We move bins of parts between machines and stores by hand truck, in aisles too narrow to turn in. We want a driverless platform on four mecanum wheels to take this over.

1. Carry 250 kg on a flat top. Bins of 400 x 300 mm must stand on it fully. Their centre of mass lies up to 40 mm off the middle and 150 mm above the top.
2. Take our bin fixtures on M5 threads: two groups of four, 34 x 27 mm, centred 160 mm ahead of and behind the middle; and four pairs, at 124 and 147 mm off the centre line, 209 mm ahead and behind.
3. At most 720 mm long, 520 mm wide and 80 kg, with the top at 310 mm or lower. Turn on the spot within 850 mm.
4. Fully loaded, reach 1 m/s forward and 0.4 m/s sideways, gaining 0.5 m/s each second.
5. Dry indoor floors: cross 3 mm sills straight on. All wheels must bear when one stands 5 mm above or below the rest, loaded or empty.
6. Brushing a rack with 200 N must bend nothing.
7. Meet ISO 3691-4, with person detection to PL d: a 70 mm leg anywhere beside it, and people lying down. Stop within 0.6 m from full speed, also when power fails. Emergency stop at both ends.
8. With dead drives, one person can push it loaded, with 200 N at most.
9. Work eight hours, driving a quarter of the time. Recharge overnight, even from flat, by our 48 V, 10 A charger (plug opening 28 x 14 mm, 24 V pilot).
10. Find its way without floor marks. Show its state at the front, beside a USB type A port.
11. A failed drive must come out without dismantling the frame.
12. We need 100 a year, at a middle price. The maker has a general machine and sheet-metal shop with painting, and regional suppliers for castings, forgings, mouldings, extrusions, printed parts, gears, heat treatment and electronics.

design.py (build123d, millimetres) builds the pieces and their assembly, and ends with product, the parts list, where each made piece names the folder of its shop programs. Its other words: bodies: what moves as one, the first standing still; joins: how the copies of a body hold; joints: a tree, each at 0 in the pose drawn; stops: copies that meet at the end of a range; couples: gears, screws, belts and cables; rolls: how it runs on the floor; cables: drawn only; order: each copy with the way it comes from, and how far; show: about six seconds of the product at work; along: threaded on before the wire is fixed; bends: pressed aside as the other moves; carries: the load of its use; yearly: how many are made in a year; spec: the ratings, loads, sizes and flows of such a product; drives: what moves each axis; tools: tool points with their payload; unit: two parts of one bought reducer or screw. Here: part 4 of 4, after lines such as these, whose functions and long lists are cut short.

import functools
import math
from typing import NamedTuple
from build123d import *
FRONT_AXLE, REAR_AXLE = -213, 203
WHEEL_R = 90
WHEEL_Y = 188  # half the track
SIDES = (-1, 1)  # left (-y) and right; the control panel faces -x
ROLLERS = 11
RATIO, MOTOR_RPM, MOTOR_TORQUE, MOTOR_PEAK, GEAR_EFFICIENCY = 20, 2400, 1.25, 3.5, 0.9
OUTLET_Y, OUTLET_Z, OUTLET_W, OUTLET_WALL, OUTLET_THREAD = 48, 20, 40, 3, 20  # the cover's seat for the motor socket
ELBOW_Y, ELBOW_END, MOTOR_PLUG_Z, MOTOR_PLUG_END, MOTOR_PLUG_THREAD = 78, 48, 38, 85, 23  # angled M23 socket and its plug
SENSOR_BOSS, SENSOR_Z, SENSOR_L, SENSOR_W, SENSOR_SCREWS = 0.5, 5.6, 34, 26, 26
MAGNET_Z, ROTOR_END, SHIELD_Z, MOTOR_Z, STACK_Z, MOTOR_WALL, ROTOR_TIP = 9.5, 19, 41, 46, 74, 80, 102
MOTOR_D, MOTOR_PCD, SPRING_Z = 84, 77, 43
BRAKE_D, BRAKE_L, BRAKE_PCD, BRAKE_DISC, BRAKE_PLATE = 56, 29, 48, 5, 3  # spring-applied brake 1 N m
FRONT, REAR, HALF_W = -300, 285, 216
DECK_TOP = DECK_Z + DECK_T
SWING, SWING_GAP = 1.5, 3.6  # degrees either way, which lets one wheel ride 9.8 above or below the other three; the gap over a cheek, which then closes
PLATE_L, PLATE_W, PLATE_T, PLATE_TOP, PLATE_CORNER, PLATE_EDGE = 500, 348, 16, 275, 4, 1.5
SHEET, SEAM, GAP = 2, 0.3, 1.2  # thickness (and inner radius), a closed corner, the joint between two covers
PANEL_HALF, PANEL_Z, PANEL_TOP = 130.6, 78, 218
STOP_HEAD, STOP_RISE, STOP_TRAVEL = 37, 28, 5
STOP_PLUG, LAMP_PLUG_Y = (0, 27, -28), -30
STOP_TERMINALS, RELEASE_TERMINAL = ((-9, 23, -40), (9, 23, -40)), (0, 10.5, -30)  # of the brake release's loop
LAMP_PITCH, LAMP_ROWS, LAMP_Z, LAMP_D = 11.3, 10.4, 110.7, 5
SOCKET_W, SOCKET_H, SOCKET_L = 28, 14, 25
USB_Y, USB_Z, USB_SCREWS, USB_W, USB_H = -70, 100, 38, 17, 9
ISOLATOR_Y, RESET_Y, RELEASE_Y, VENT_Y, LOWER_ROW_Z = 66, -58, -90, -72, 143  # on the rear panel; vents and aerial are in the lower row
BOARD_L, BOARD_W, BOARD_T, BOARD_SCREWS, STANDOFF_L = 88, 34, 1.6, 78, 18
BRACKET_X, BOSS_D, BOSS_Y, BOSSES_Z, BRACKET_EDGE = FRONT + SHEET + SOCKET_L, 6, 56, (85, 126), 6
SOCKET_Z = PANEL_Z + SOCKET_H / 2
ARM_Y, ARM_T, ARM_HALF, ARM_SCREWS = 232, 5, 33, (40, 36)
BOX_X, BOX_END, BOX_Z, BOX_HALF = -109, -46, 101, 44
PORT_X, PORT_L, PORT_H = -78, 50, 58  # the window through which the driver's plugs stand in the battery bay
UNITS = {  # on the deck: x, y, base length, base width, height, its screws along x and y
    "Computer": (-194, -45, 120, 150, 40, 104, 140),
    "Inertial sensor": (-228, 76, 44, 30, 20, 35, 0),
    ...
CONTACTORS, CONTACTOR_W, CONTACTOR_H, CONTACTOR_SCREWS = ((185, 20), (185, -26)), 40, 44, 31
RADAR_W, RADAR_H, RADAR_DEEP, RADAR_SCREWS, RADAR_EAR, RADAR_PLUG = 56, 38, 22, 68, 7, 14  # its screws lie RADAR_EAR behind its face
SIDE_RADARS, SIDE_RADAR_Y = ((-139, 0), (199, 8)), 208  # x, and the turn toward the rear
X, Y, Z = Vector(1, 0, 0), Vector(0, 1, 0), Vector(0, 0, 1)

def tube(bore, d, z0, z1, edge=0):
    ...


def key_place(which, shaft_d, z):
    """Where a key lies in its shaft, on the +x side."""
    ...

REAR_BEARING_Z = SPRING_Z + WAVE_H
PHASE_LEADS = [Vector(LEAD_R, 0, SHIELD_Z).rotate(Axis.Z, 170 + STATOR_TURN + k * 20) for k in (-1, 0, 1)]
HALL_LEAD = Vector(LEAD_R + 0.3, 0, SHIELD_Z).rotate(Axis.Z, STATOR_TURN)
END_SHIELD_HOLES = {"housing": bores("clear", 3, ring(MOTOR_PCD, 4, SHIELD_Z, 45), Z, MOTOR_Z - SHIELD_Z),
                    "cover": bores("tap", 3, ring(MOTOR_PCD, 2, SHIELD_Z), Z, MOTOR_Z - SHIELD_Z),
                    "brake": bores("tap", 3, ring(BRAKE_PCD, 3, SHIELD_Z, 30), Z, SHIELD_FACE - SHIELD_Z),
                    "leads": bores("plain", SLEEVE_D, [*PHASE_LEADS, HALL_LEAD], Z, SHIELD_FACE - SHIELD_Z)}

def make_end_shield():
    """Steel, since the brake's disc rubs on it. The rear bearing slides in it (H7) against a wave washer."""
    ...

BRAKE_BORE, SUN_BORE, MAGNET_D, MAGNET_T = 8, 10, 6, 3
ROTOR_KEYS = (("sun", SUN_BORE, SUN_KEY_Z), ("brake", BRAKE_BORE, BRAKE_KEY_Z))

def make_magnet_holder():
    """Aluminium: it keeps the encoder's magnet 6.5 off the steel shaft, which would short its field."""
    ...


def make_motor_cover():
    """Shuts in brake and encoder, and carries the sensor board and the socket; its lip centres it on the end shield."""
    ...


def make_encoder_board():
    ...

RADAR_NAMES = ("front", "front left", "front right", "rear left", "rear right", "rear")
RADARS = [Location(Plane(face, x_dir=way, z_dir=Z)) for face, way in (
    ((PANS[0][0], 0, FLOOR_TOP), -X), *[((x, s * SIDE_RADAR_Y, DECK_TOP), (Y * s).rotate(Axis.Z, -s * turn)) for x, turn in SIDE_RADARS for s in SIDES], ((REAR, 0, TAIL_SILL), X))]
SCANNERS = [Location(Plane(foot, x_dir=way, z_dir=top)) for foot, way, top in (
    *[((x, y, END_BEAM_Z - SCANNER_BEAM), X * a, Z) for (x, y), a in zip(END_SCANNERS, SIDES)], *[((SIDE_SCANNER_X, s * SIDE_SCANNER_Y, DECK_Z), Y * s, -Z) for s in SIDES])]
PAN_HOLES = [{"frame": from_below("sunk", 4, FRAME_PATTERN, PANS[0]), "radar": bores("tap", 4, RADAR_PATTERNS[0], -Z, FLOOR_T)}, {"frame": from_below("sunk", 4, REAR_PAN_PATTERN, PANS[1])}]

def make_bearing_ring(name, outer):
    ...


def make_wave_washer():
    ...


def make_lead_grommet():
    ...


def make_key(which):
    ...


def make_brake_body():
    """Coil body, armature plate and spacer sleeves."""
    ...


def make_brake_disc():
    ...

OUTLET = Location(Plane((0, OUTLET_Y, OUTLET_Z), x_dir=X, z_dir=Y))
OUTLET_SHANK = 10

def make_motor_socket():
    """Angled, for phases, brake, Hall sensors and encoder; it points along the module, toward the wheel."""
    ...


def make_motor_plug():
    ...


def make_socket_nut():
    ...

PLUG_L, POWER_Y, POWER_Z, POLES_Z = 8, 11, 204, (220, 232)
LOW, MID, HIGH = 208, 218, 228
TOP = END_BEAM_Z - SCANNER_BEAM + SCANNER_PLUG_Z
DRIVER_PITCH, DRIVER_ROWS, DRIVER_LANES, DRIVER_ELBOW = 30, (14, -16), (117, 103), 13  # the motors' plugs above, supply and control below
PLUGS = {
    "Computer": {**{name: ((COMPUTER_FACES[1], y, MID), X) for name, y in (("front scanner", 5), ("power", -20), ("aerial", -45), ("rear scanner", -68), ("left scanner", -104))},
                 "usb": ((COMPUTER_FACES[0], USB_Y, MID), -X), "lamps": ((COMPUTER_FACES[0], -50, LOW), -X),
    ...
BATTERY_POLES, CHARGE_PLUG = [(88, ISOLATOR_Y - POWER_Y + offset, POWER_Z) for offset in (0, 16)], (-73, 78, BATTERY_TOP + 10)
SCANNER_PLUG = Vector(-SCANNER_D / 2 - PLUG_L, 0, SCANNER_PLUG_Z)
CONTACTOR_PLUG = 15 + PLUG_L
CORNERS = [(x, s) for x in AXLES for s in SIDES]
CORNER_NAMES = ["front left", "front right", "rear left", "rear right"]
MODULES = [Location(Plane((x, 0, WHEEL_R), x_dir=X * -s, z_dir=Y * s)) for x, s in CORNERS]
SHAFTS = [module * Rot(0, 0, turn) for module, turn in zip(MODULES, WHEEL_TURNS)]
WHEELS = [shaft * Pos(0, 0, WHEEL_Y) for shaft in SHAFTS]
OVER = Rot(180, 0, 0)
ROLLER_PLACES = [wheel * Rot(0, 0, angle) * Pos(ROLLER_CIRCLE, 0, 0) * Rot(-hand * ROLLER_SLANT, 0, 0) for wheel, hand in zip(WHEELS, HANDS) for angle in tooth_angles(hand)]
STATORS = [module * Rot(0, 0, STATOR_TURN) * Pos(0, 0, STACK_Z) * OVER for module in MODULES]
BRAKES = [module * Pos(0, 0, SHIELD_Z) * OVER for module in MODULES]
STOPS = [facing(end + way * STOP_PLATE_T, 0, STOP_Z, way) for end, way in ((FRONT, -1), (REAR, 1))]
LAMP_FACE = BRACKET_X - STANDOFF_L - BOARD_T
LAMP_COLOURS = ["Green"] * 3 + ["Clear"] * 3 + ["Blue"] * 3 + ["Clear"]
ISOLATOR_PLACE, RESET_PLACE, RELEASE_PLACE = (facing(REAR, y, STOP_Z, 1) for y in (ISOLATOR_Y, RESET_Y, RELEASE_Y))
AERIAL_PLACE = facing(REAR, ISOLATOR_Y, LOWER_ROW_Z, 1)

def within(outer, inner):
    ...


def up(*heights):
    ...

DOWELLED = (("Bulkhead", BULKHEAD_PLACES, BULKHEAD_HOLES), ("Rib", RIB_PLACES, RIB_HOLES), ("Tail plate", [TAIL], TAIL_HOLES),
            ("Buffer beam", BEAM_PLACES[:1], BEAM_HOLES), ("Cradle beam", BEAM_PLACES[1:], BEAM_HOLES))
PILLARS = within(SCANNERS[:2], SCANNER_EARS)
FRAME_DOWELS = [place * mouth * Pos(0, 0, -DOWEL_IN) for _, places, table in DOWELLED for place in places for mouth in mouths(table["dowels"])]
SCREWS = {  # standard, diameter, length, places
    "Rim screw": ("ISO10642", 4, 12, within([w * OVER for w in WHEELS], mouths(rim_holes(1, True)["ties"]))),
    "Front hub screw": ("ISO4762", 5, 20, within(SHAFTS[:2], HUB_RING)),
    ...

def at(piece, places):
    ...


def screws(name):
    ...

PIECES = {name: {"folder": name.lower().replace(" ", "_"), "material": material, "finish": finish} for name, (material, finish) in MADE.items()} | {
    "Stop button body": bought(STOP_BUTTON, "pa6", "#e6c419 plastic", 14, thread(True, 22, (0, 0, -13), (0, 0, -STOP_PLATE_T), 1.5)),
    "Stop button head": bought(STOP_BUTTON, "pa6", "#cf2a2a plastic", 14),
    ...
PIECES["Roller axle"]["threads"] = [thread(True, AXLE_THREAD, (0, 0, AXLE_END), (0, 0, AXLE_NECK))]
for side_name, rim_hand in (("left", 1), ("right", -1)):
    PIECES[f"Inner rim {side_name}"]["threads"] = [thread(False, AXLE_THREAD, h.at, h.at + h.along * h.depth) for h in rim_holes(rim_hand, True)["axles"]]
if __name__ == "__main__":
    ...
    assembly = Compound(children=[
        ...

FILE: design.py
        *at(make_key("sun"), within(MODULES, [key_place(*ROTOR_KEYS[0])])),  # Sun key
        *at(make_key("brake"), within(MODULES, [key_place(*ROTOR_KEYS[1])])),  # Brake key
        *at(make_bearing_ring("6900", True), within(MODULES, up(MOTOR_WALL))),  # Front rotor bearing outer
        *at(make_bearing_ring("6900", False), within(MODULES, up(MOTOR_WALL))),  # Front rotor bearing inner
        *at(make_bearing_ring("6900", True), within(MODULES, up(REAR_BEARING_Z))),  # Rear rotor bearing outer
        *at(make_bearing_ring("6900", False), within(MODULES, up(REAR_BEARING_Z))),  # Rear rotor bearing inner
        *at(make_wave_washer(), within(MODULES, up(SPRING_Z))),  # Wave washer
        *at(make_end_shield(), MODULES),  # End shield
        *at(make_lead_grommet(), within(MODULES, [Pos(hole.at) for hole in END_SHIELD_HOLES["leads"]])),  # Lead grommet
        *at(make_brake_body(), BRAKES),  # Brake body
        *at(make_brake_disc(), BRAKES),  # Brake disc
        *at(tube(0, MAGNET_D, 0, MAGNET_T, 0.2), within(MODULES, up(MAGNET_Z))),  # Encoder magnet
        *at(make_magnet_holder(), MODULES),  # Magnet holder
        *at(make_encoder_board(), within(MODULES, up(SENSOR_Z))),  # Encoder board
        *at(make_motor_cover(), MODULES),  # Motor cover
        *at(make_motor_socket(), MODULES),  # Motor socket
        *at(make_socket_nut(), within(MODULES, [OUTLET * OVER * Pos(0, 0, OUTLET_WALL)])),  # Socket nut
        *at(make_motor_plug(), within(MODULES, [Pos(0, ELBOW_Y)])),  # Motor plug
        *screws("Rim screw"),  # Rim screw
        *screws("Front hub screw"),  # Front hub screw
        *screws("Rear hub screw"),  # Rear hub screw
        *screws("Stub cap screw"),  # Stub cap screw
        *screws("Centre screw"),  # Centre screw
        *screws("Reducer screw"),  # Reducer screw
        *screws("Brake screw"),  # Brake screw
        *screws("Shield screw"),  # Shield screw
        *screws("Motor cover screw"),  # Motor cover screw
        *screws("Encoder screw"),  # Encoder screw
        *screws("Module screw"),  # Module screw
        *screws("Floor screw"),  # Floor screw
        *screws("Pan screw"),  # Pan screw
        *screws("Deck screw"),  # Deck screw
        *screws("Bulkhead screw"),  # Bulkhead screw
        *screws("Tail screw"),  # Tail screw
        *screws("Cradle screw"),  # Cradle screw
        *screws("Rib screw"),  # Rib screw
        *screws("Earth screw"),  # Earth screw
        *screws("Angle screw"),  # Angle screw
        *screws("Side plate screw"),  # Side plate screw

        *screws("Box screw"),  # Box screw
        *screws("Base screw"),  # Base screw
        *screws("Arm screw"),  # Arm screw
        *screws("Drum screw"),  # Drum screw
        *screws("Driver screw"),  # Driver screw
        *screws("Box cap screw"),  # Box cap screw
        *screws("Corner screw"),  # Corner screw
        *screws("Block screw"),  # Block screw
        *screws("Trim screw"),  # Trim screw
        *screws("Post screw"),  # Post screw
        *screws("Plate screw"),  # Plate screw
        *screws("Blanking screw"),  # Blanking screw
        *screws("Unit screw"),  # Unit screw
        *screws("Strap screw"),  # Strap screw
        *screws("Chock screw"),  # Chock screw
        *screws("Radar screw"),  # Radar screw
        *screws("Scanner screw"),  # Scanner screw
        *screws("Bracket screw"),  # Bracket screw
        *screws("Socket screw"),  # Socket screw
        *screws("Board screw"),  # Board screw
        *screws("Stop plate screw"),  # Stop plate screw
        *screws("USB screw"),  # USB screw
        *screws("Panel screw"),  # Panel screw
        *screws("Side screw"),  # Side screw
        *screws("Top screw"),  # Top screw
    ])


# ================================================================ what moves, and what holds it
def one(name, k=0):
    return f"{name}-{k + 1}"


def lot(name, k, each):
    """The copies of a piece that belong to the k-th corner, side or roller."""
    return [one(name, k * each + n) for n in range(each)]


def every(name):
    return lot(name, 0, len(SCREWS[name][3]))


def numbers(vector):
    return [round(v, 5) + 0.0 for v in vector]


def axis_of(place, way=Z):
    return (place * Pos(way)).position - place.position


def rim(k, which):
    return one(f"{which} rim {CORNER_NAMES[k].split()[1]}", k // 2)


def rollers_of(k):
    return range(k * ROLLERS, (k + 1) * ROLLERS)


def hinge(name, on, place):
    return {"name": name, "type": "hinge", "on": on, "moves": name, "at": numbers(place.position), "axis": numbers(axis_of(place))}


WHEEL_NAMES, ROTOR_NAMES = ([f"{corner} {what}" for corner in CORNER_NAMES] for what in ("wheel", "rotor"))
STOP_NAMES, CARRIERS = ("stop button", "rear stop button"), ["frame" if axle_x == FRONT_AXLE else "rear axle" for axle_x, _ in CORNERS]
DOWEL_HOSTS = [one(name, k) for name, places, table in DOWELLED for k in range(len(places)) for _ in table["dowels"]]
MODULE_CASE = {"Wheel bearing outer": 2, "Lead grommet": 4} | {name: len(SCREWS[name][3]) // 4 for name in ("Reducer screw", "Brake screw", "Shield screw", "Motor cover screw", "Encoder screw", "Module screw")} | dict.fromkeys((
    "Axle housing", "Bearing shim", "Shaft seal", "Reducer ring", "Motor housing", "Stator stack", "Stator windings", "Stator leads", "Stator pin", "Front rotor bearing outer", "Rear rotor bearing outer",
    "Wave washer", "End shield", "Brake body", "Encoder board", "Motor cover", "Motor socket", "Socket nut", "Motor plug"), 1)
BEAM_NAMES = ("Buffer beam-1", "Cradle beam-1")
CRADLE = [*BEAM_NAMES, *[copy for name in ("Cradle cheek", "Trunnion", "Buffer", "Buffer stud") for copy in lot(name, 0, 2)], *every("Cradle screw"), "Rear pan-1", *every("Pan screw")[len(PAN_HOLES[0]["frame"]):],
          *[one("Frame dowel", n) for n, host in enumerate(DOWEL_HOSTS) if host in BEAM_NAMES], *[copy for name, each in MODULE_CASE.items() for copy in lot(name, 1, 2 * each)]]
BODIES, JOINS = {"frame": ["Floor-1"], "rear axle": CRADLE, **{name: [one("Stop button head", k)] for k, name in enumerate(STOP_NAMES)}}, []
MOTIONS = [{"name": name, "type": "slide", "on": "frame", "moves": name, "at": numbers(STOPS[k].position), "axis": numbers(-axis_of(STOPS[k])), "range": [0, STOP_TRAVEL],
            "holds_by": [one("Stop button body", k), one("Stop button head", k)]} for k, name in enumerate(STOP_NAMES)]
MOTIONS.append(hinge("rear axle", "frame", Location(Plane((REAR_AXLE, 0, WHEEL_R), z_dir=X))) | {"range": [-SWING, SWING], "holds_by": "load"})  # the floor sets it
for k, (axle_x, side) in enumerate(CORNERS):
    hub = ([one("Stub cap", k), one("Outboard bearing inner", k), *lot("Front hub screw", k, 6), *lot("Stub cap screw", k, 8)] if axle_x == FRONT_AXLE
           else [one("Hub flange", k - 2), *lot("Rear hub screw", k - 2, 6)])
    BODIES[WHEEL_NAMES[k]] = [rim(k, "Outer"), rim(k, "Inner"), *hub, one("Rim dowel", k), *lot("Rim screw", k, 2), *lot("Roller axle", k, ROLLERS), *lot("Thrust washer", k, 2 * ROLLERS),
                              *lot("Wheel bearing inner", k, 2), *[one(name, k) for name in ("Wheel shaft", "Bearing spacer", "Reducer carrier", "Output key", "Centre screw", "Centre washer")]]
    BODIES[ROTOR_NAMES[k]] = [one(name, k) for name in ("Rotor shaft", "Magnet rotor", "Reducer sun", "Sun key", "Brake disc", "Brake key", "Magnet holder", "Encoder magnet",
                                                        "Front rotor bearing inner", "Rear rotor bearing inner")]
    MOTIONS += [hinge(name, CARRIERS[k], Location(Plane((axle_x, side * y, WHEEL_R), z_dir=-Y))) for name, y in ((WHEEL_NAMES[k], WHEEL_Y), (ROTOR_NAMES[k], STACK_Z))]
    JOINS += [[one(a, k), one(b, k), how] for a, b, how in (
        ("Stator stack", "Motor housing", "glue"), ("Magnet rotor", "Rotor shaft", "glue"), ("Magnet holder", "Rotor shaft", "glue"), ("Encoder magnet", "Magnet holder", "glue"),
        ("Shaft seal", "Axle housing", "press"), ("Stator pin", "Motor housing", "press"), ("Front rotor bearing outer", "Motor housing", "press"),
        ("Front rotor bearing inner", "Rotor shaft", "press"), ("Rear rotor bearing inner", "Rotor shaft", "press"))]
    JOINS += [[copy, host, "press"] for name, host in (("Wheel bearing outer", one("Axle housing", k)), ("Wheel bearing inner", one("Wheel shaft", k))) for copy in lot(name, k, 2)]
    JOINS.append([one("Rim dowel", k), rim(k, "Inner"), "press"])
    JOINS += [[grommet, one("End shield", k), "snap"] for grommet in lot("Lead grommet", k, 4)]
    for n in rollers_of(k):
        BODIES[f"roller {n + 1}"] = [one("Roller core", n), one("Roller tread", n), *lot("Roller bush", n, 2)]
        MOTIONS.append(hinge(f"roller {n + 1}", WHEEL_NAMES[k], ROLLER_PLACES[n]))
        JOINS += [[one("Roller tread", n), one("Roller core", n), "overmould"], *[[bush, one("Roller core", n), "press"] for bush in lot("Roller bush", n, 2)]]
        JOINS.append([one("Roller axle", n), rim(k, "Inner"), "glue"])  # thread locker
        JOINS += [[washer, rim(k, which), "glue"] for washer, which in zip(lot("Thrust washer", n, 2), ("Outer", "Inner"))]
JOINS += [[one("Frame dowel", n), host, "press"] for n, host in enumerate(DOWEL_HOSTS)]
LAMP_NAMES = [copy for colour in ("Green", "Blue", "Clear") for copy in lot(f"{colour} lamp", 0, LAMP_COLOURS.count(colour))]
for k in range(2):
    JOINS += [[one(a, k), one(b, k), how] for a, b, how in (("Outboard bearing inner", "Stub cap", "press"), ("Port guard", "Wall", "glue"))]
    JOINS.append([one("Trunnion", k), BEAM_NAMES[k], "press"])
    JOINS += [[one("Pivot bush", k), ("Bulkhead-2", "Tail plate-1")[k], "press"], *[[nut, ("Control panel-1", "Rear panel-1")[k], "press"] for nut in lot("Clinch nut", k, 4)]]
JOINS += [*[[boss, "Control panel-1", "weld"] for boss in lot("Panel boss", 0, 4)], *[[lamp, "Lamp board-1", "solder"] for lamp in LAMP_NAMES], ["Battery pad-1", "Battery strap-1", "glue"]]


# ================================================================ order of assembly
def put(copies, way=None, travel=0):
    return {"put": [copies] if isinstance(copies, str) else copies} | ({"from": numbers(way), "travel": travel} if travel else {})


def group(name, steps, way, travel):
    return [{"group": name, "steps": steps}, put(f"@{name}", way, travel)]


def screwed(name, k=0, of=1, where=lambda p: True):
    """The steps that drive the k-th share of a kind of screw, each along its own axis."""
    places, ways = SCREWS[name][3], {}
    each = len(places) // of
    for n in range(k * each, (k + 1) * each):
        if where(places[n].position):
            ways.setdefault(tuple(numbers(axis_of(places[n]))), []).append(one(name, n))
    return [put(copies, way, SCREWS[name][2] + 5) for way, copies in ways.items()]


def dowelled(host, way, *fitted):
    """A plate with its dowels pressed in first, and what else is fitted to it."""
    dowels = [put(one("Frame dowel", n), axis_of(FRAME_DOWELS[n]), 15) for n, h in enumerate(DOWEL_HOSTS) if h == host]
    return group(host.lower(), [put(host), *dowels, *fitted], way, 20)


def bearing(name, n):
    return [one(f"{name} bearing {part}", n) for part in ("outer", "inner")]


def wheel_steps(k):
    out = axis_of(WHEELS[k])
    steps = [put(rim(k, "Inner")), put(one("Rim dowel", k), out, 25), put(rim(k, "Outer"), out, 60), *screwed("Rim screw", k, 4)]
    for n in rollers_of(k):
        along, radial = axis_of(ROLLER_PLACES[n]), axis_of(ROLLER_PLACES[n], X)
        # The tread is moulded round the core, not pushed on
        roller = [put(one("Roller core", n)), put(one("Roller tread", n), radial, 30), *[put(bush, way, 20) for bush, way in zip(lot("Roller bush", n, 2), (along, -along))]]
        # Each washer is bonded to its tooth on a centring pin
        steps += [put(lot("Thrust washer", n, 2), radial, 30), *group(f"roller {n + 1}", roller, radial, 45), put(one("Roller axle", n), -along, 110)]
    return steps


def module_steps(k):
    name, out, aside = CORNER_NAMES[k], axis_of(MODULES[k]), axis_of(MODULES[k], X)
    rotor = [put(one("Rotor shaft", k)), put(one("Magnet rotor", k), -out, 70), put(bearing("Rear rotor", k), -out, 45), put(one("Magnet holder", k), -out, 10),
             put(one("Encoder magnet", k), -out, 10)]
    shield = [put(one("End shield", k)), put(one("Wave washer", k), out, 12), put(lot("Lead grommet", k, 4), out, 12)]
    cover = [put(one("Motor cover", k)), put(one("Encoder board", k), out, 45), *screwed("Encoder screw", k, 4),
             put(one("Motor socket", k), Z, 15), put(one("Socket nut", k)) | {"path": [[0, 0, -22], numbers(out * 45)]}]
    motor = [put(one("Motor housing", k)), put(one("Stator pin", k), axis_of(STATORS[k], X), 12),
             put([one(f"Stator {part}", k) for part in ("stack", "windings", "leads")], -out, 45), put(bearing("Front rotor", k), -out, 60),
             *group(f"{name} rotor", rotor, -out, 70), *group(f"{name} shield", shield, -out, 50), *screwed("Shield screw", k, 4),
             put(one("Brake key", k), aside, 50), put([one("Brake body", k), one("Brake disc", k)], -out, 40), *screwed("Brake screw", k, 4),
             *group(f"{name} cover", cover, -out, 45), *screwed("Motor cover screw", k, 4), put(one("Sun key", k), aside, 60)]
    reducer = [put([one(f"Reducer {part}", k) for part in ("ring", "carrier", "sun")]), put(one("Output key", k), axis_of(SHAFTS[k], X), 60)]
    return [put(one("Axle housing", k)), put(one("Bearing shim", k), -out, 60), put(bearing("Wheel", 2 * k), -out, 60), put(one("Shaft seal", k), out, 15), put(one("Wheel shaft", k), out, 65),
            put(one("Bearing spacer", k), -out, 45), put(bearing("Wheel", 2 * k + 1), -out, 25), *group(f"{name} reducer", reducer, -out, 40),
            put(one("Centre washer", k), out, 25), *screwed("Centre screw", k, 4), *group(f"{name} motor", motor, -out, 25), *screwed("Reducer screw", k, 4)]


def wall_steps(k):
    out = Y * SIDES[k]
    return [put(one("Wall", k)), *[step for rib in lot("Rib", k, 2) for step in dowelled(rib, out)], *screwed("Rib screw", k, 2), *screwed("Earth screw", k, 2),
            put([one("Panel angle", k), one("Port guard", k)], -out, 20), *screwed("Angle screw", k, 2)]


def box_steps(k):
    out, hand = Y * SIDES[k], CORNER_NAMES[k].split()[1]
    arm = [put(one("Bearing drum", k)), put(one("Drum ring", k), out, 12), put(one(f"Arm {hand}"), out, 100), *screwed("Drum screw", k, 2)]
    return [put(one("Box flange", k)), put(one("Servo driver", k), X, 20), *screwed("Driver screw", k, 2), put(one("Driver box", k), X, 65),
            *group(f"{hand} arm", arm, -X, 20), *screwed("Arm screw", k, 2), put(one("Box cap", k), X, 20), *screwed("Box cap screw", k, 2), *screwed("Corner screw", k, 2),
            put(one(f"Box base {hand}"), -out, 60), *screwed("Box screw", k, 2)]


def hub_steps(k):
    out = axis_of(WHEELS[k])
    if k < 2:
        cap = [put(one("Stub cap", k)), put(bearing("Outboard", k), out, 12)]
        hub = [*screwed("Front hub screw", k, 2), *group(f"{CORNER_NAMES[k]} cap", cap, out, 30), *screwed("Stub cap screw", k, 2)]
    else:
        hub = [put(one("Hub flange", k - 2), out, 30), *screwed("Rear hub screw", k - 2, 2)]
    return [*group(WHEEL_NAMES[k], wheel_steps(k), out, 80), *hub]


def stop_steps(k):
    out = axis_of(STOPS[k])
    return [put(lot("Clinch nut", k, 4), -out, 10), put(one("Stop plate", k), out, 10), *screwed("Stop plate screw", k, 2),
            put([one("Stop button body", k), one("Stop button head", k)], out, 25), put(one("Stop button nut", k), -out, 20), put(one("Stop button contacts", k), -out, 10)]


def radar_steps(k):
    return [put(one("Safety radar", k), axis_of(RADARS[k]), 20), *screwed("Radar screw", k, len(RADARS))]


def scanner_steps(k):
    return [put(one("Laser scanner", k), axis_of(SCANNERS[k]), 20), *screwed("Scanner screw", k, len(SCANNERS))]


def at_apron(point):
    return point.Z < PANEL_Z


LAMP_STEPS = [put("Lamp bracket-1"), put([*lot("Standoff", 0, 2), "Charging socket-1"], -X, 20), *screwed("Socket screw"),
              *group("lamp board", [put("Lamp board-1"), put(LAMP_NAMES, -X, 10)], -X, 20), *screwed("Board screw")]
DECK_STEPS = [put("Deck-1"), put([*lot("Post", 0, 4), *lot("Cover block", 0, 6), *lot("Hood block", 0, 4)], Z, 20), *screwed("Post screw"), *screwed("Block screw"),
              put(["Corner trim left-1", "Corner trim right-1"], -Z, 20), *screwed("Trim screw"), put([*map(one, UNITS), *lot("Contactor", 0, 2)], Z, 80), *screwed("Unit screw"),
              *[step for k in range(1, len(RADARS) - 1) for step in radar_steps(k)], put(lot("Pillar nut", 0, len(PILLARS)), Z, 20), put(lot("Scanner pillar", 0, len(PILLARS)), Z, 20),
              *[step for k in range(len(SCANNERS)) for step in scanner_steps(k)]]
CONTROL_STEPS = [put("Control panel-1"), put(lot("Panel boss", 0, 4), X, 10), *stop_steps(0), put(["USB socket-1", "USB shell-1"], X, 10), *screwed("USB screw"),
                 *group("lamp bracket", LAMP_STEPS, X, 40), *screwed("Bracket screw")]
REAR_STEPS = [put("Rear panel-1"), *stop_steps(1), put(["Isolator knob-1", "Reset button-1", "Brake release-1", "Aerial-1"], X, 45),
              put(["Isolator switch-1", "Reset button nut-1", "Brake release nut-1", "Aerial nut-1"], -X, 45)]
CRADLE_STEPS = [put("Cradle cheek-1"), *[step for k, a in enumerate(SIDES) for step in dowelled(BEAM_NAMES[k], Y, put(one("Trunnion", k), X * a, 15))], put("Cradle cheek-2", Y, 20), *screwed("Cradle screw"),
                *[put([one("Buffer", k), one("Buffer stud", k)], Z, 25) for k in range(2)]]
# The frame stands on trestles. The walls' dowels set bulkheads and tail plate; floor and deck are screwed to them afterwards. The motor cables are laid in the bulkheads' notches before the deck goes on.
# Modules and pans come from below, wheels and boxes from outside, the battery last and from above; each leaves the same way for service.
ORDER = [put("Floor-1"), *dowelled("Bulkhead-1", Z), *dowelled("Bulkhead-2", Z, put("Pivot bush-1", X, 15)),
         put(lot("Battery chock", 0, 2), Z, 160), *screwed("Chock screw"), put(lot("Notch guard", 0, 4), Z, 40),
         *group("cradle", CRADLE_STEPS, X, 20), *dowelled("Tail plate-1", X, put("Pivot bush-2", -X, 15), *radar_steps(len(RADARS) - 1)),
         *[step for k, s in enumerate(SIDES) for step in group(f"{CORNER_NAMES[k].split()[1]} wall", wall_steps(k), Y * s, 110)],
         *screwed("Bulkhead screw"), *screwed("Tail screw"), *screwed("Floor screw"),
         *group("deck", DECK_STEPS, Z, 80), *screwed("Deck screw"),
         *[step for k, name in enumerate(CORNER_NAMES) for step in (*group(f"{name} module", module_steps(k), -Z, 160), *screwed("Module screw", k, 4), put(one("Motor plug", k), axis_of(MODULES[k]), 15))],
         *group("front pan", [put("Front pan-1"), *radar_steps(0)], -Z, 60), put("Rear pan-1", -Z, 20), *screwed("Pan screw"), *[step for k in range(4) for step in hub_steps(k)],
         *[step for k, s in enumerate(SIDES) for step in (*group(f"{CORNER_NAMES[k].split()[1]} box", box_steps(k), Y * s, 130), put(lot("Base washer", k, 4), Y * s, 10))], *screwed("Base screw"),
         put("Side plate left-1", -Y, 30), put("Side plate right-1", Y, 30), *screwed("Side plate screw"), put("Apron-1", -X, 40), put("Apron-2", X, 40), *screwed("Panel screw", where=at_apron),
         *group("control panel", CONTROL_STEPS, -X, 60), *group("rear panel", REAR_STEPS, X, 60), *screwed("Panel screw", where=lambda p: not at_apron(p)),
         put("Battery-1", Z, 230), *group("strap", [put("Battery strap-1"), put("Battery pad-1", -Z, 150)], Z, 230), *screwed("Strap screw"),
         put(["Hood-1", "Rear cover-1", "Lid-1", *lot("Side cover", 0, 2)], Z, 110), *screwed("Side screw"), *screwed("Top screw"),
         put("Load plate-1", Z, 20), *screwed("Plate screw"), *screwed("Blanking screw")]


# ================================================================ harness
def cable(d, colour, *corners):
    """Straight runs from corner to corner, joined by bends of a little over three diameters."""
    corners, through = [Vector(p) for p in corners], []
    ways = [(b - a).normalized() for a, b in zip(corners, corners[1:])]
    backs = [0, *[3.05 * d * math.tan(math.radians(a.get_angle(b) / 2)) for a, b in zip(ways, ways[1:])], 0]
    for n, way in enumerate(ways):
        start, end = corners[n] + way * backs[n], corners[n + 1] - way * backs[n + 1]
        through += [["frame", numbers(p), numbers(way)] for p in ((start, end) if (end - start).length > 1 else (end if n else start,))]
    return {"d": d, "finish": f"{colour} rubber", "through": through}


def square(d, colour, start, legs, end):
    """A cable along the axes. Each leg is "x", "y" or "z", which runs level with the end, or (axis, value), which stops there; a leg that names two axes slants."""
    corners, end = [dict(zip("xyz", Vector(start)))], dict(zip("xyz", Vector(end)))
    for axes, *values in ((leg,) if isinstance(leg, str) else leg for leg in legs):
        corners.append(corners[-1] | dict(zip(axes, values or map(end.get, axes))))
    corners = [tuple(corner.values()) for corner in corners]
    return cable(d, colour, *corners)


def port(name, which):
    return Vector(PLUGS[name][which][0])


def safety(which):
    return port("Safety controller", which)


def on_body(run, body, points=None):
    """The cable with its first points, or all, on another body."""
    return run | {"through": [[body, *point[1:]] for point in run["through"][:points]] + run["through"][points or len(run["through"]):]}


def spot(place, *point):
    return (place * Pos(*point)).position


def scanner_lead(k, name, *legs):
    return square(5, "blue", spot(SCANNERS[k], SCANNER_PLUG), legs, port("Computer", f"{name} scanner"))


def radar_lead(name, *legs):
    return square(4, "yellow", safety(f"{name} radar"), legs, spot(RADARS[RADAR_NAMES.index(name)], -RADAR_DEEP - PLUG_L, 0, RADAR_PLUG))


def turned_radar_x(y):
    """Where the axis of a rear side radar crosses a lane."""
    x, turn = SIDE_RADARS[1]
    return x - (SIDE_RADAR_Y - y) * math.tan(math.radians(turn))


def contactor_plug(k, way, z):
    return Vector(*CONTACTORS[k], z) + way * CONTACTOR_PLUG


def driver_plug(side, column, row):
    """column: -1 toward the front, 1 toward the rear."""
    return Vector(PORT_X + column * DRIVER_PITCH / 2, side * DRIVER_LANES[row], BOX_Z + DRIVER_ROWS[row] + DRIVER_ELBOW)


def module_cables(k):
    """Phases, brake, Hall sensors and encoder to the socket; from its plug one hybrid cable to the driver."""
    place, pins = MODULES[k], Vector(0, OUTLET_Y - OUTLET_SHANK, OUTLET_Z)
    round_brake = [HALL_LEAD.rotate(Axis.Z, -angle) - Z * (SHIELD_Z - OUTLET_Z) for angle in (0, 24, 46, 68, 90, 112, 134, 154)]
    inside = [*[(2.4, colour, lead - Z * 5, Vector(lead.X, lead.Y, OUTLET_Z + 5), pins + Vector(lead.X / 3, 0, 5)) for lead, colour in zip(PHASE_LEADS, ("red", "yellow", "blue"))],
              *[(1.2, colour, pins + Vector(3, BRAKE_D / 2 - pins.Y, s), pins + Vector(3, 0, s)) for s, colour in zip(SIDES, ("red", "black"))],
              (2, "grey", HALL_LEAD + Z * 7.5, *round_brake, pins + Vector(-4, -6, 0), pins - X * 4),
              *[(0.9, colour, (x, SENSOR_W / 2 - 1, SENSOR_Z + 3), (x, 31, SENSOR_Z + 3), pins + Vector(x, -3, -5), pins + Vector(x, 0, -5))
                for x, colour in zip((2, 1, 0, -1, -2), ("red", "black", "white", "green", "yellow"))]]
    lead = square(10, "orange", spot(place, 0, ELBOW_Y, MOTOR_PLUG_END), "yxz", driver_plug(CORNERS[k][1], SIDES[k // 2], 0))
    return [*[on_body(cable(d, colour, *[spot(place, p) for p in corners]), CARRIERS[k]) for d, colour, *corners in inside], on_body(lead, CARRIERS[k], 2)]


ISOLATOR_STUDS = [(REAR - 50, ISOLATOR_Y + s * POWER_Y, POWER_Z) for s in SIDES]
LAMP_LEAD, LAMP_END = Vector(LAMP_FACE - 2.2, LAMP_PLUG_Y, LAMP_Z + BOARD_W / 2), port("Computer", "lamps")
CHARGE_LEAD, PILOT_LEAD = ((BRACKET_X - depth, SOCKET_W / 2 + 7, SOCKET_Z) for depth in (6, 15))
RADAR_Z, CROSSING_Z, LOOP_Z = DECK_TOP + RADAR_PLUG, 212.5, 246
# The leads run beside the hatch and across its ends, so that the battery and its strap lift out between them.
# Those to both panels and to the front pan have 80 of slack, so that these come off before they are unplugged; they are drawn straight
CABLES = [
    square(7, "red", BATTERY_POLES[0], "x", ISOLATOR_STUDS[0]), square(7, "red", ISOLATOR_STUDS[1], "xy", port("Fuse block", "plus")), square(7, "black", BATTERY_POLES[1], "xy", port("Fuse block", "minus")),
    *[run for z, colour in zip(POLES_Z, ("black", "red")) for run in (
        square(7, colour, (*tuple(port("Fuse block", "drives"))[:2], z), "yx", contactor_plug(0, -X, z)),
        square(7, colour, contactor_plug(0, X, z), [("x", 230), "y", "x"], contactor_plug(1, X, z)))],
    *[square(5, colour, contactor_plug(1, -X, z) + Y * 2.5 * s, [("x", 106), "y", "x", "z"], driver_plug(s, s, 1) + X * off)
      for s in SIDES for z, off, colour in zip(POLES_Z, (2.6, -2.6), ("black", "red"))],
    # Charging: poles, the pilot pair to the relay's coil, and its mirror contact
    square(6, "black", CHARGE_LEAD, [("y", 48), "z", ("y", 120), "x", "y"], port("Charge relay", "in")), square(6, "black", port("Charge relay", "out"), [("y", 118), "z", "y"], CHARGE_PLUG),
    square(3, "white", PILOT_LEAD, [("y", 48), "z", ("y", 128), "x", "y"], port("Charge relay", "coil")),
    square(4, "yellow", safety("charge"), [("y", -138), ("xy", -111, -122), "y"], port("Charge relay", "mirror")),
    # 24 V
    square(5, "black", port("Fuse block", "converter"), [("y", 128), "x", "y"], port("Converter", "in")),
    square(5, "black", port("Converter", "safety"), [("y", 128), ("x", -104), ("y", -116), ("xy", safety("power").X, -136), "y"], safety("power")),
    square(5, "black", port("Converter", "computer"), [("y", 129), ("x", -110), "y", "x"], port("Computer", "power")),
    square(4, "yellow", safety("reserve"), [("y", -132), "x", "y"], port("Reserve pack", "safety")),
    # The brake release's loop: reserve pack, key switch, rear stop button, front stop button, the safety controller's terminals
    square(4, "black", spot(RELEASE_PLACE, 0, 0, -35), [("x", 234), "z", ("y", -132), "x", "y"], port("Reserve pack", "switch")),
    square(2.5, "red", spot(RELEASE_PLACE, RELEASE_TERMINAL), [("z", MID), "xy", "z"], spot(STOPS[1], STOP_TERMINALS[0])),
    square(2.5, "red", spot(STOPS[1], STOP_TERMINALS[1]), [("z", LOOP_Z), ("y", 130), "x", "y", "z"], spot(STOPS[0], STOP_TERMINALS[0])),
    square(2.5, "red", spot(STOPS[0], STOP_TERMINALS[1]), ["z", ("y", -120.5), "x", "y"], safety("release")),
    # Safety controller
    square(4, "yellow", safety("front stop"), [("y", -126), "x", "y", "z"], spot(STOPS[0], STOP_PLUG)), square(4, "yellow", safety("rear stop"), [("y", -127), "x", "y", "z"], spot(STOPS[1], STOP_PLUG)),
    square(4, "yellow", safety("reset"), [("y", -117), ("x", 229), "yz", "x"], spot(RESET_PLACE, 0, 0, -35)),
    radar_lead("front", ("y", -90), ("z", 180), ("x", -140), "y", "z", "x"), radar_lead("rear", ("y", -122), ("x", 240), ("z", 162), "y", "z", "x"),
    radar_lead("front left", ("y", -132), "x", ("y", -152), ("yz", -170, RADAR_Z), "y"), radar_lead("front right", ("y", -115), ("x", -136), ("y", 60), ("xyz", SIDE_RADARS[0][0], 100, RADAR_Z), "y"),
    radar_lead("rear left", ("y", -132), ("xz", turned_radar_x(132), RADAR_Z), "xy"),
    radar_lead("rear right", ("y", -114), ("xz", 98, CROSSING_Z), ("y", 112), ("x", turned_radar_x(112)), "xyz"),
    *[square(3.5, "yellow", safety(f"contactor {k + 1}"), [("y", y), ("x", x), "y", "x"], contactor_plug(k, -X, LOW)) for k, (x, y) in enumerate(((116, -120), (124, -126)))],
    square(5, "purple", safety("left driver"), "yz", driver_plug(-1, 1, 1)), square(5, "purple", safety("right driver"), [("y", -109), ("x", -124), "y", "x", "z"], driver_plug(1, -1, 1)),
    square(4, "purple", safety("computer"), [("y", -132), "x", "y"], port("Computer", "safety")),
    # Computer
    scanner_lead(0, "front", ("x", -116), "yz", "x"), scanner_lead(1, "rear", ("x", 150), ("y", -112), ("x", -116), "yz", "x"),
    scanner_lead(2, "left", ("y", -112), "z", ("x", -108), ("xy", -122, -104), "x"), scanner_lead(3, "right", ("y", 112), ("z", TOP), "x", ("yz", 60, MID), "y"),
    square(3.5, "grey", port("Inertial sensor", "data"), [("y", 120), "x", "y"], port("Computer", "inertial")),
    square(4, "grey", (FRONT + SHEET + 14, USB_Y, USB_Z + 12), "zx", port("Computer", "usb")),
    cable(4, "grey", LAMP_LEAD, LAMP_LEAD + Z * 14, (LAMP_LEAD.X, LAMP_END.Y, 172), (LAMP_LEAD.X, LAMP_END.Y, LAMP_END.Z), LAMP_END),
    square(3, "black", spot(AERIAL_PLACE, 0, 0, -15), [("x", 231), ("z", TOP), ("y", 105), ("x", -104), "yz", "x"], port("Computer", "aerial")),
    *[run for k in range(4) for run in module_cables(k)]]

PAYLOAD_KG = 250
product = {
    "name": "Mecanum transport platform, 250 kg",
    "yearly": 100,
    "pieces": PIECES,
    "bodies": BODIES,
    "joins": JOINS,
    "joints": MOTIONS,
    "stops": [{"joint": "rear axle", "at": s * SWING, "between": [one("Cradle cheek", k), one("Wall", k)]} for k, s in enumerate(SIDES)],
    "bends": [[buffer, "Deck-1"] for buffer in lot("Buffer", 0, 2)],
    "couples": [{"follows": ROTOR_NAMES[k], "drive": WHEEL_NAMES[k], "ratio": RATIO, "between": [one("Reducer sun", k), one("Reducer carrier", k)], "unit": True} for k in range(4)],
    "drives": [{"joint": WHEEL_NAMES[k], "by": [one("Stator stack", k), one("Magnet rotor", k)], "rated": MOTOR_TORQUE * RATIO * GEAR_EFFICIENCY, "peak": MOTOR_PEAK * RATIO * GEAR_EFFICIENCY,
                "speed": 6 * MOTOR_RPM / RATIO, "brake": True} for k in range(4)],
    "rolls": {"along": [-1, 0, 0], "wheels": [[WHEEL_NAMES[k], *lot("Roller tread", k, ROLLERS)] for k in range(4)]},
    "tools": [{"on": "Load plate-1", "at": [0, 0, PLATE_TOP], "payload_kg": PAYLOAD_KG}],
    # Load zone: the load's centre lies within 50 of the plate's middle, and at most 200 above it. All four wheels then bear in every ramped start and stop.
    "carries": [{"on": ["Load plate-1"], "newtons": round(PAYLOAD_KG * 9.81)}],
    "spec": {"grams": 67000, "volts": 48, "size": [None, 2 * ARM_Y, PLATE_TOP]},
    # Rails
    #   48 V, 36 A rated, 95 A for 2 s: battery (own protection and 80 A fuse) -> isolator -> fuse block, 10 mm2; the return goes straight to the block's negative bus.
    #   48 V drives, 33 A rated, 92 A for 2 s, 50 A slow fuse: fuse block -> contactor 1 -> contactor 2, both poles, 10 mm2 -> each servo driver, 2 x 6 mm2.
    #   48 V charge, 10 A: charging socket -> charge relay -> the battery's own charge port (15 A fuse), 2 x 1.5 mm2. That port stays open when the pack has cut off its load.
    #   24 V pilot, 0.1 A, from the charger: the socket's pilot contacts -> white lead -> the charge relay's coil. The socket is dead without a plug; charging needs no battery, logic or isolator.
    #     The relay's mirror contact lies in the feed of both contactor coils, so the drives are off while it is closed.
    #   24 V, 5 A: fuse block (5 A fuse) -> converter -> computer, and -> safety controller, which feeds radars, contactor coils, the reserve pack's charger and the drivers' logic and brake outputs.
    #   24 V reserve, 1.6 A, 3 A fuse, all in series and without logic: reserve pack -> brake release, a key that springs back -> red wires through the third opening contact of the rear and of the front stop button
    #     -> the safety controller's terminals -> the second mirror contact of each contactor -> purple cables -> the drivers' release inputs, and by diodes to the four brakes; back by the pack's yellow cable.
    #     The brakes lift only while the key is held, both buttons are out and the drives are dead; about 110 N then push the loaded vehicle. The key's opening contact starts a stop, and a reset must follow.
    #   5 V: computer -> lamp board (0.1 A), inertial sensor and USB socket; each driver channel -> encoder board and Hall sensors (0.05 A).
    # Each wheel: its motor (8.2 A rated, 23 A peak), brake (24 V, 0.4 A), Hall sensors and encoder (A, B, index) hang on one channel of that side's driver
    #   by one orange hybrid cable, 3 x 1.5 + 2 x 0.25 + 8 x 0.14 mm2. The driver checks encoder and Hall sensors against each other, and reports a safe speed.
    # Safety controller, yellow cables: inputs from both stop buttons (2 NC each), the reset button, six radars (two outputs each), the charge relay's mirror contact and the brake release;
    #   outputs to both contactor coils, whose first mirror contacts it reads. Purple cables: CANopen Safety, 24 V, safe torque off and brake release to each driver, CAN to the computer.
    # A stop button or a radar starts a stop of category 1: the drivers brake along the path, at 1.5 m/s2 lengthwise and 1 m/s2 sideways, which neither turns the vehicle nor lifts a wheel. After 0.8 s at most,
    #   or as soon as a wheel leaves that ramp, the torque goes off and both contactors open. From 1.13 m/s that takes 0.54 m; the radars' fields reach 0.8 m. Sideways the speed is safely limited to 0.5 m/s.
    # The rear brakes then close at once, and the front ones 0.4 s later, also when the power fails: the rear wheels' forces pass only 15 from the middle, so a crabbing vehicle slews by 4 degrees at most.
    # Computer: four scanners by Ethernet, which also powers them (blue), inertial sensor, USB socket and lamp board (grey), aerial (coaxial). It has no fan.
    "cables": CABLES,
    "order": ORDER,
    "show": [{"light": True, "seconds": 0.4}, {"move": {"roll": 600}, "seconds": 2.2},
             {"move": {"roll": -150} | {f"roller {n + 1}": 360 for n in range(len(ROLLER_PLACES))}, "seconds": 2.4}, {"move": {"roll": 0, "stop button": STOP_TRAVEL}, "seconds": 1}]}
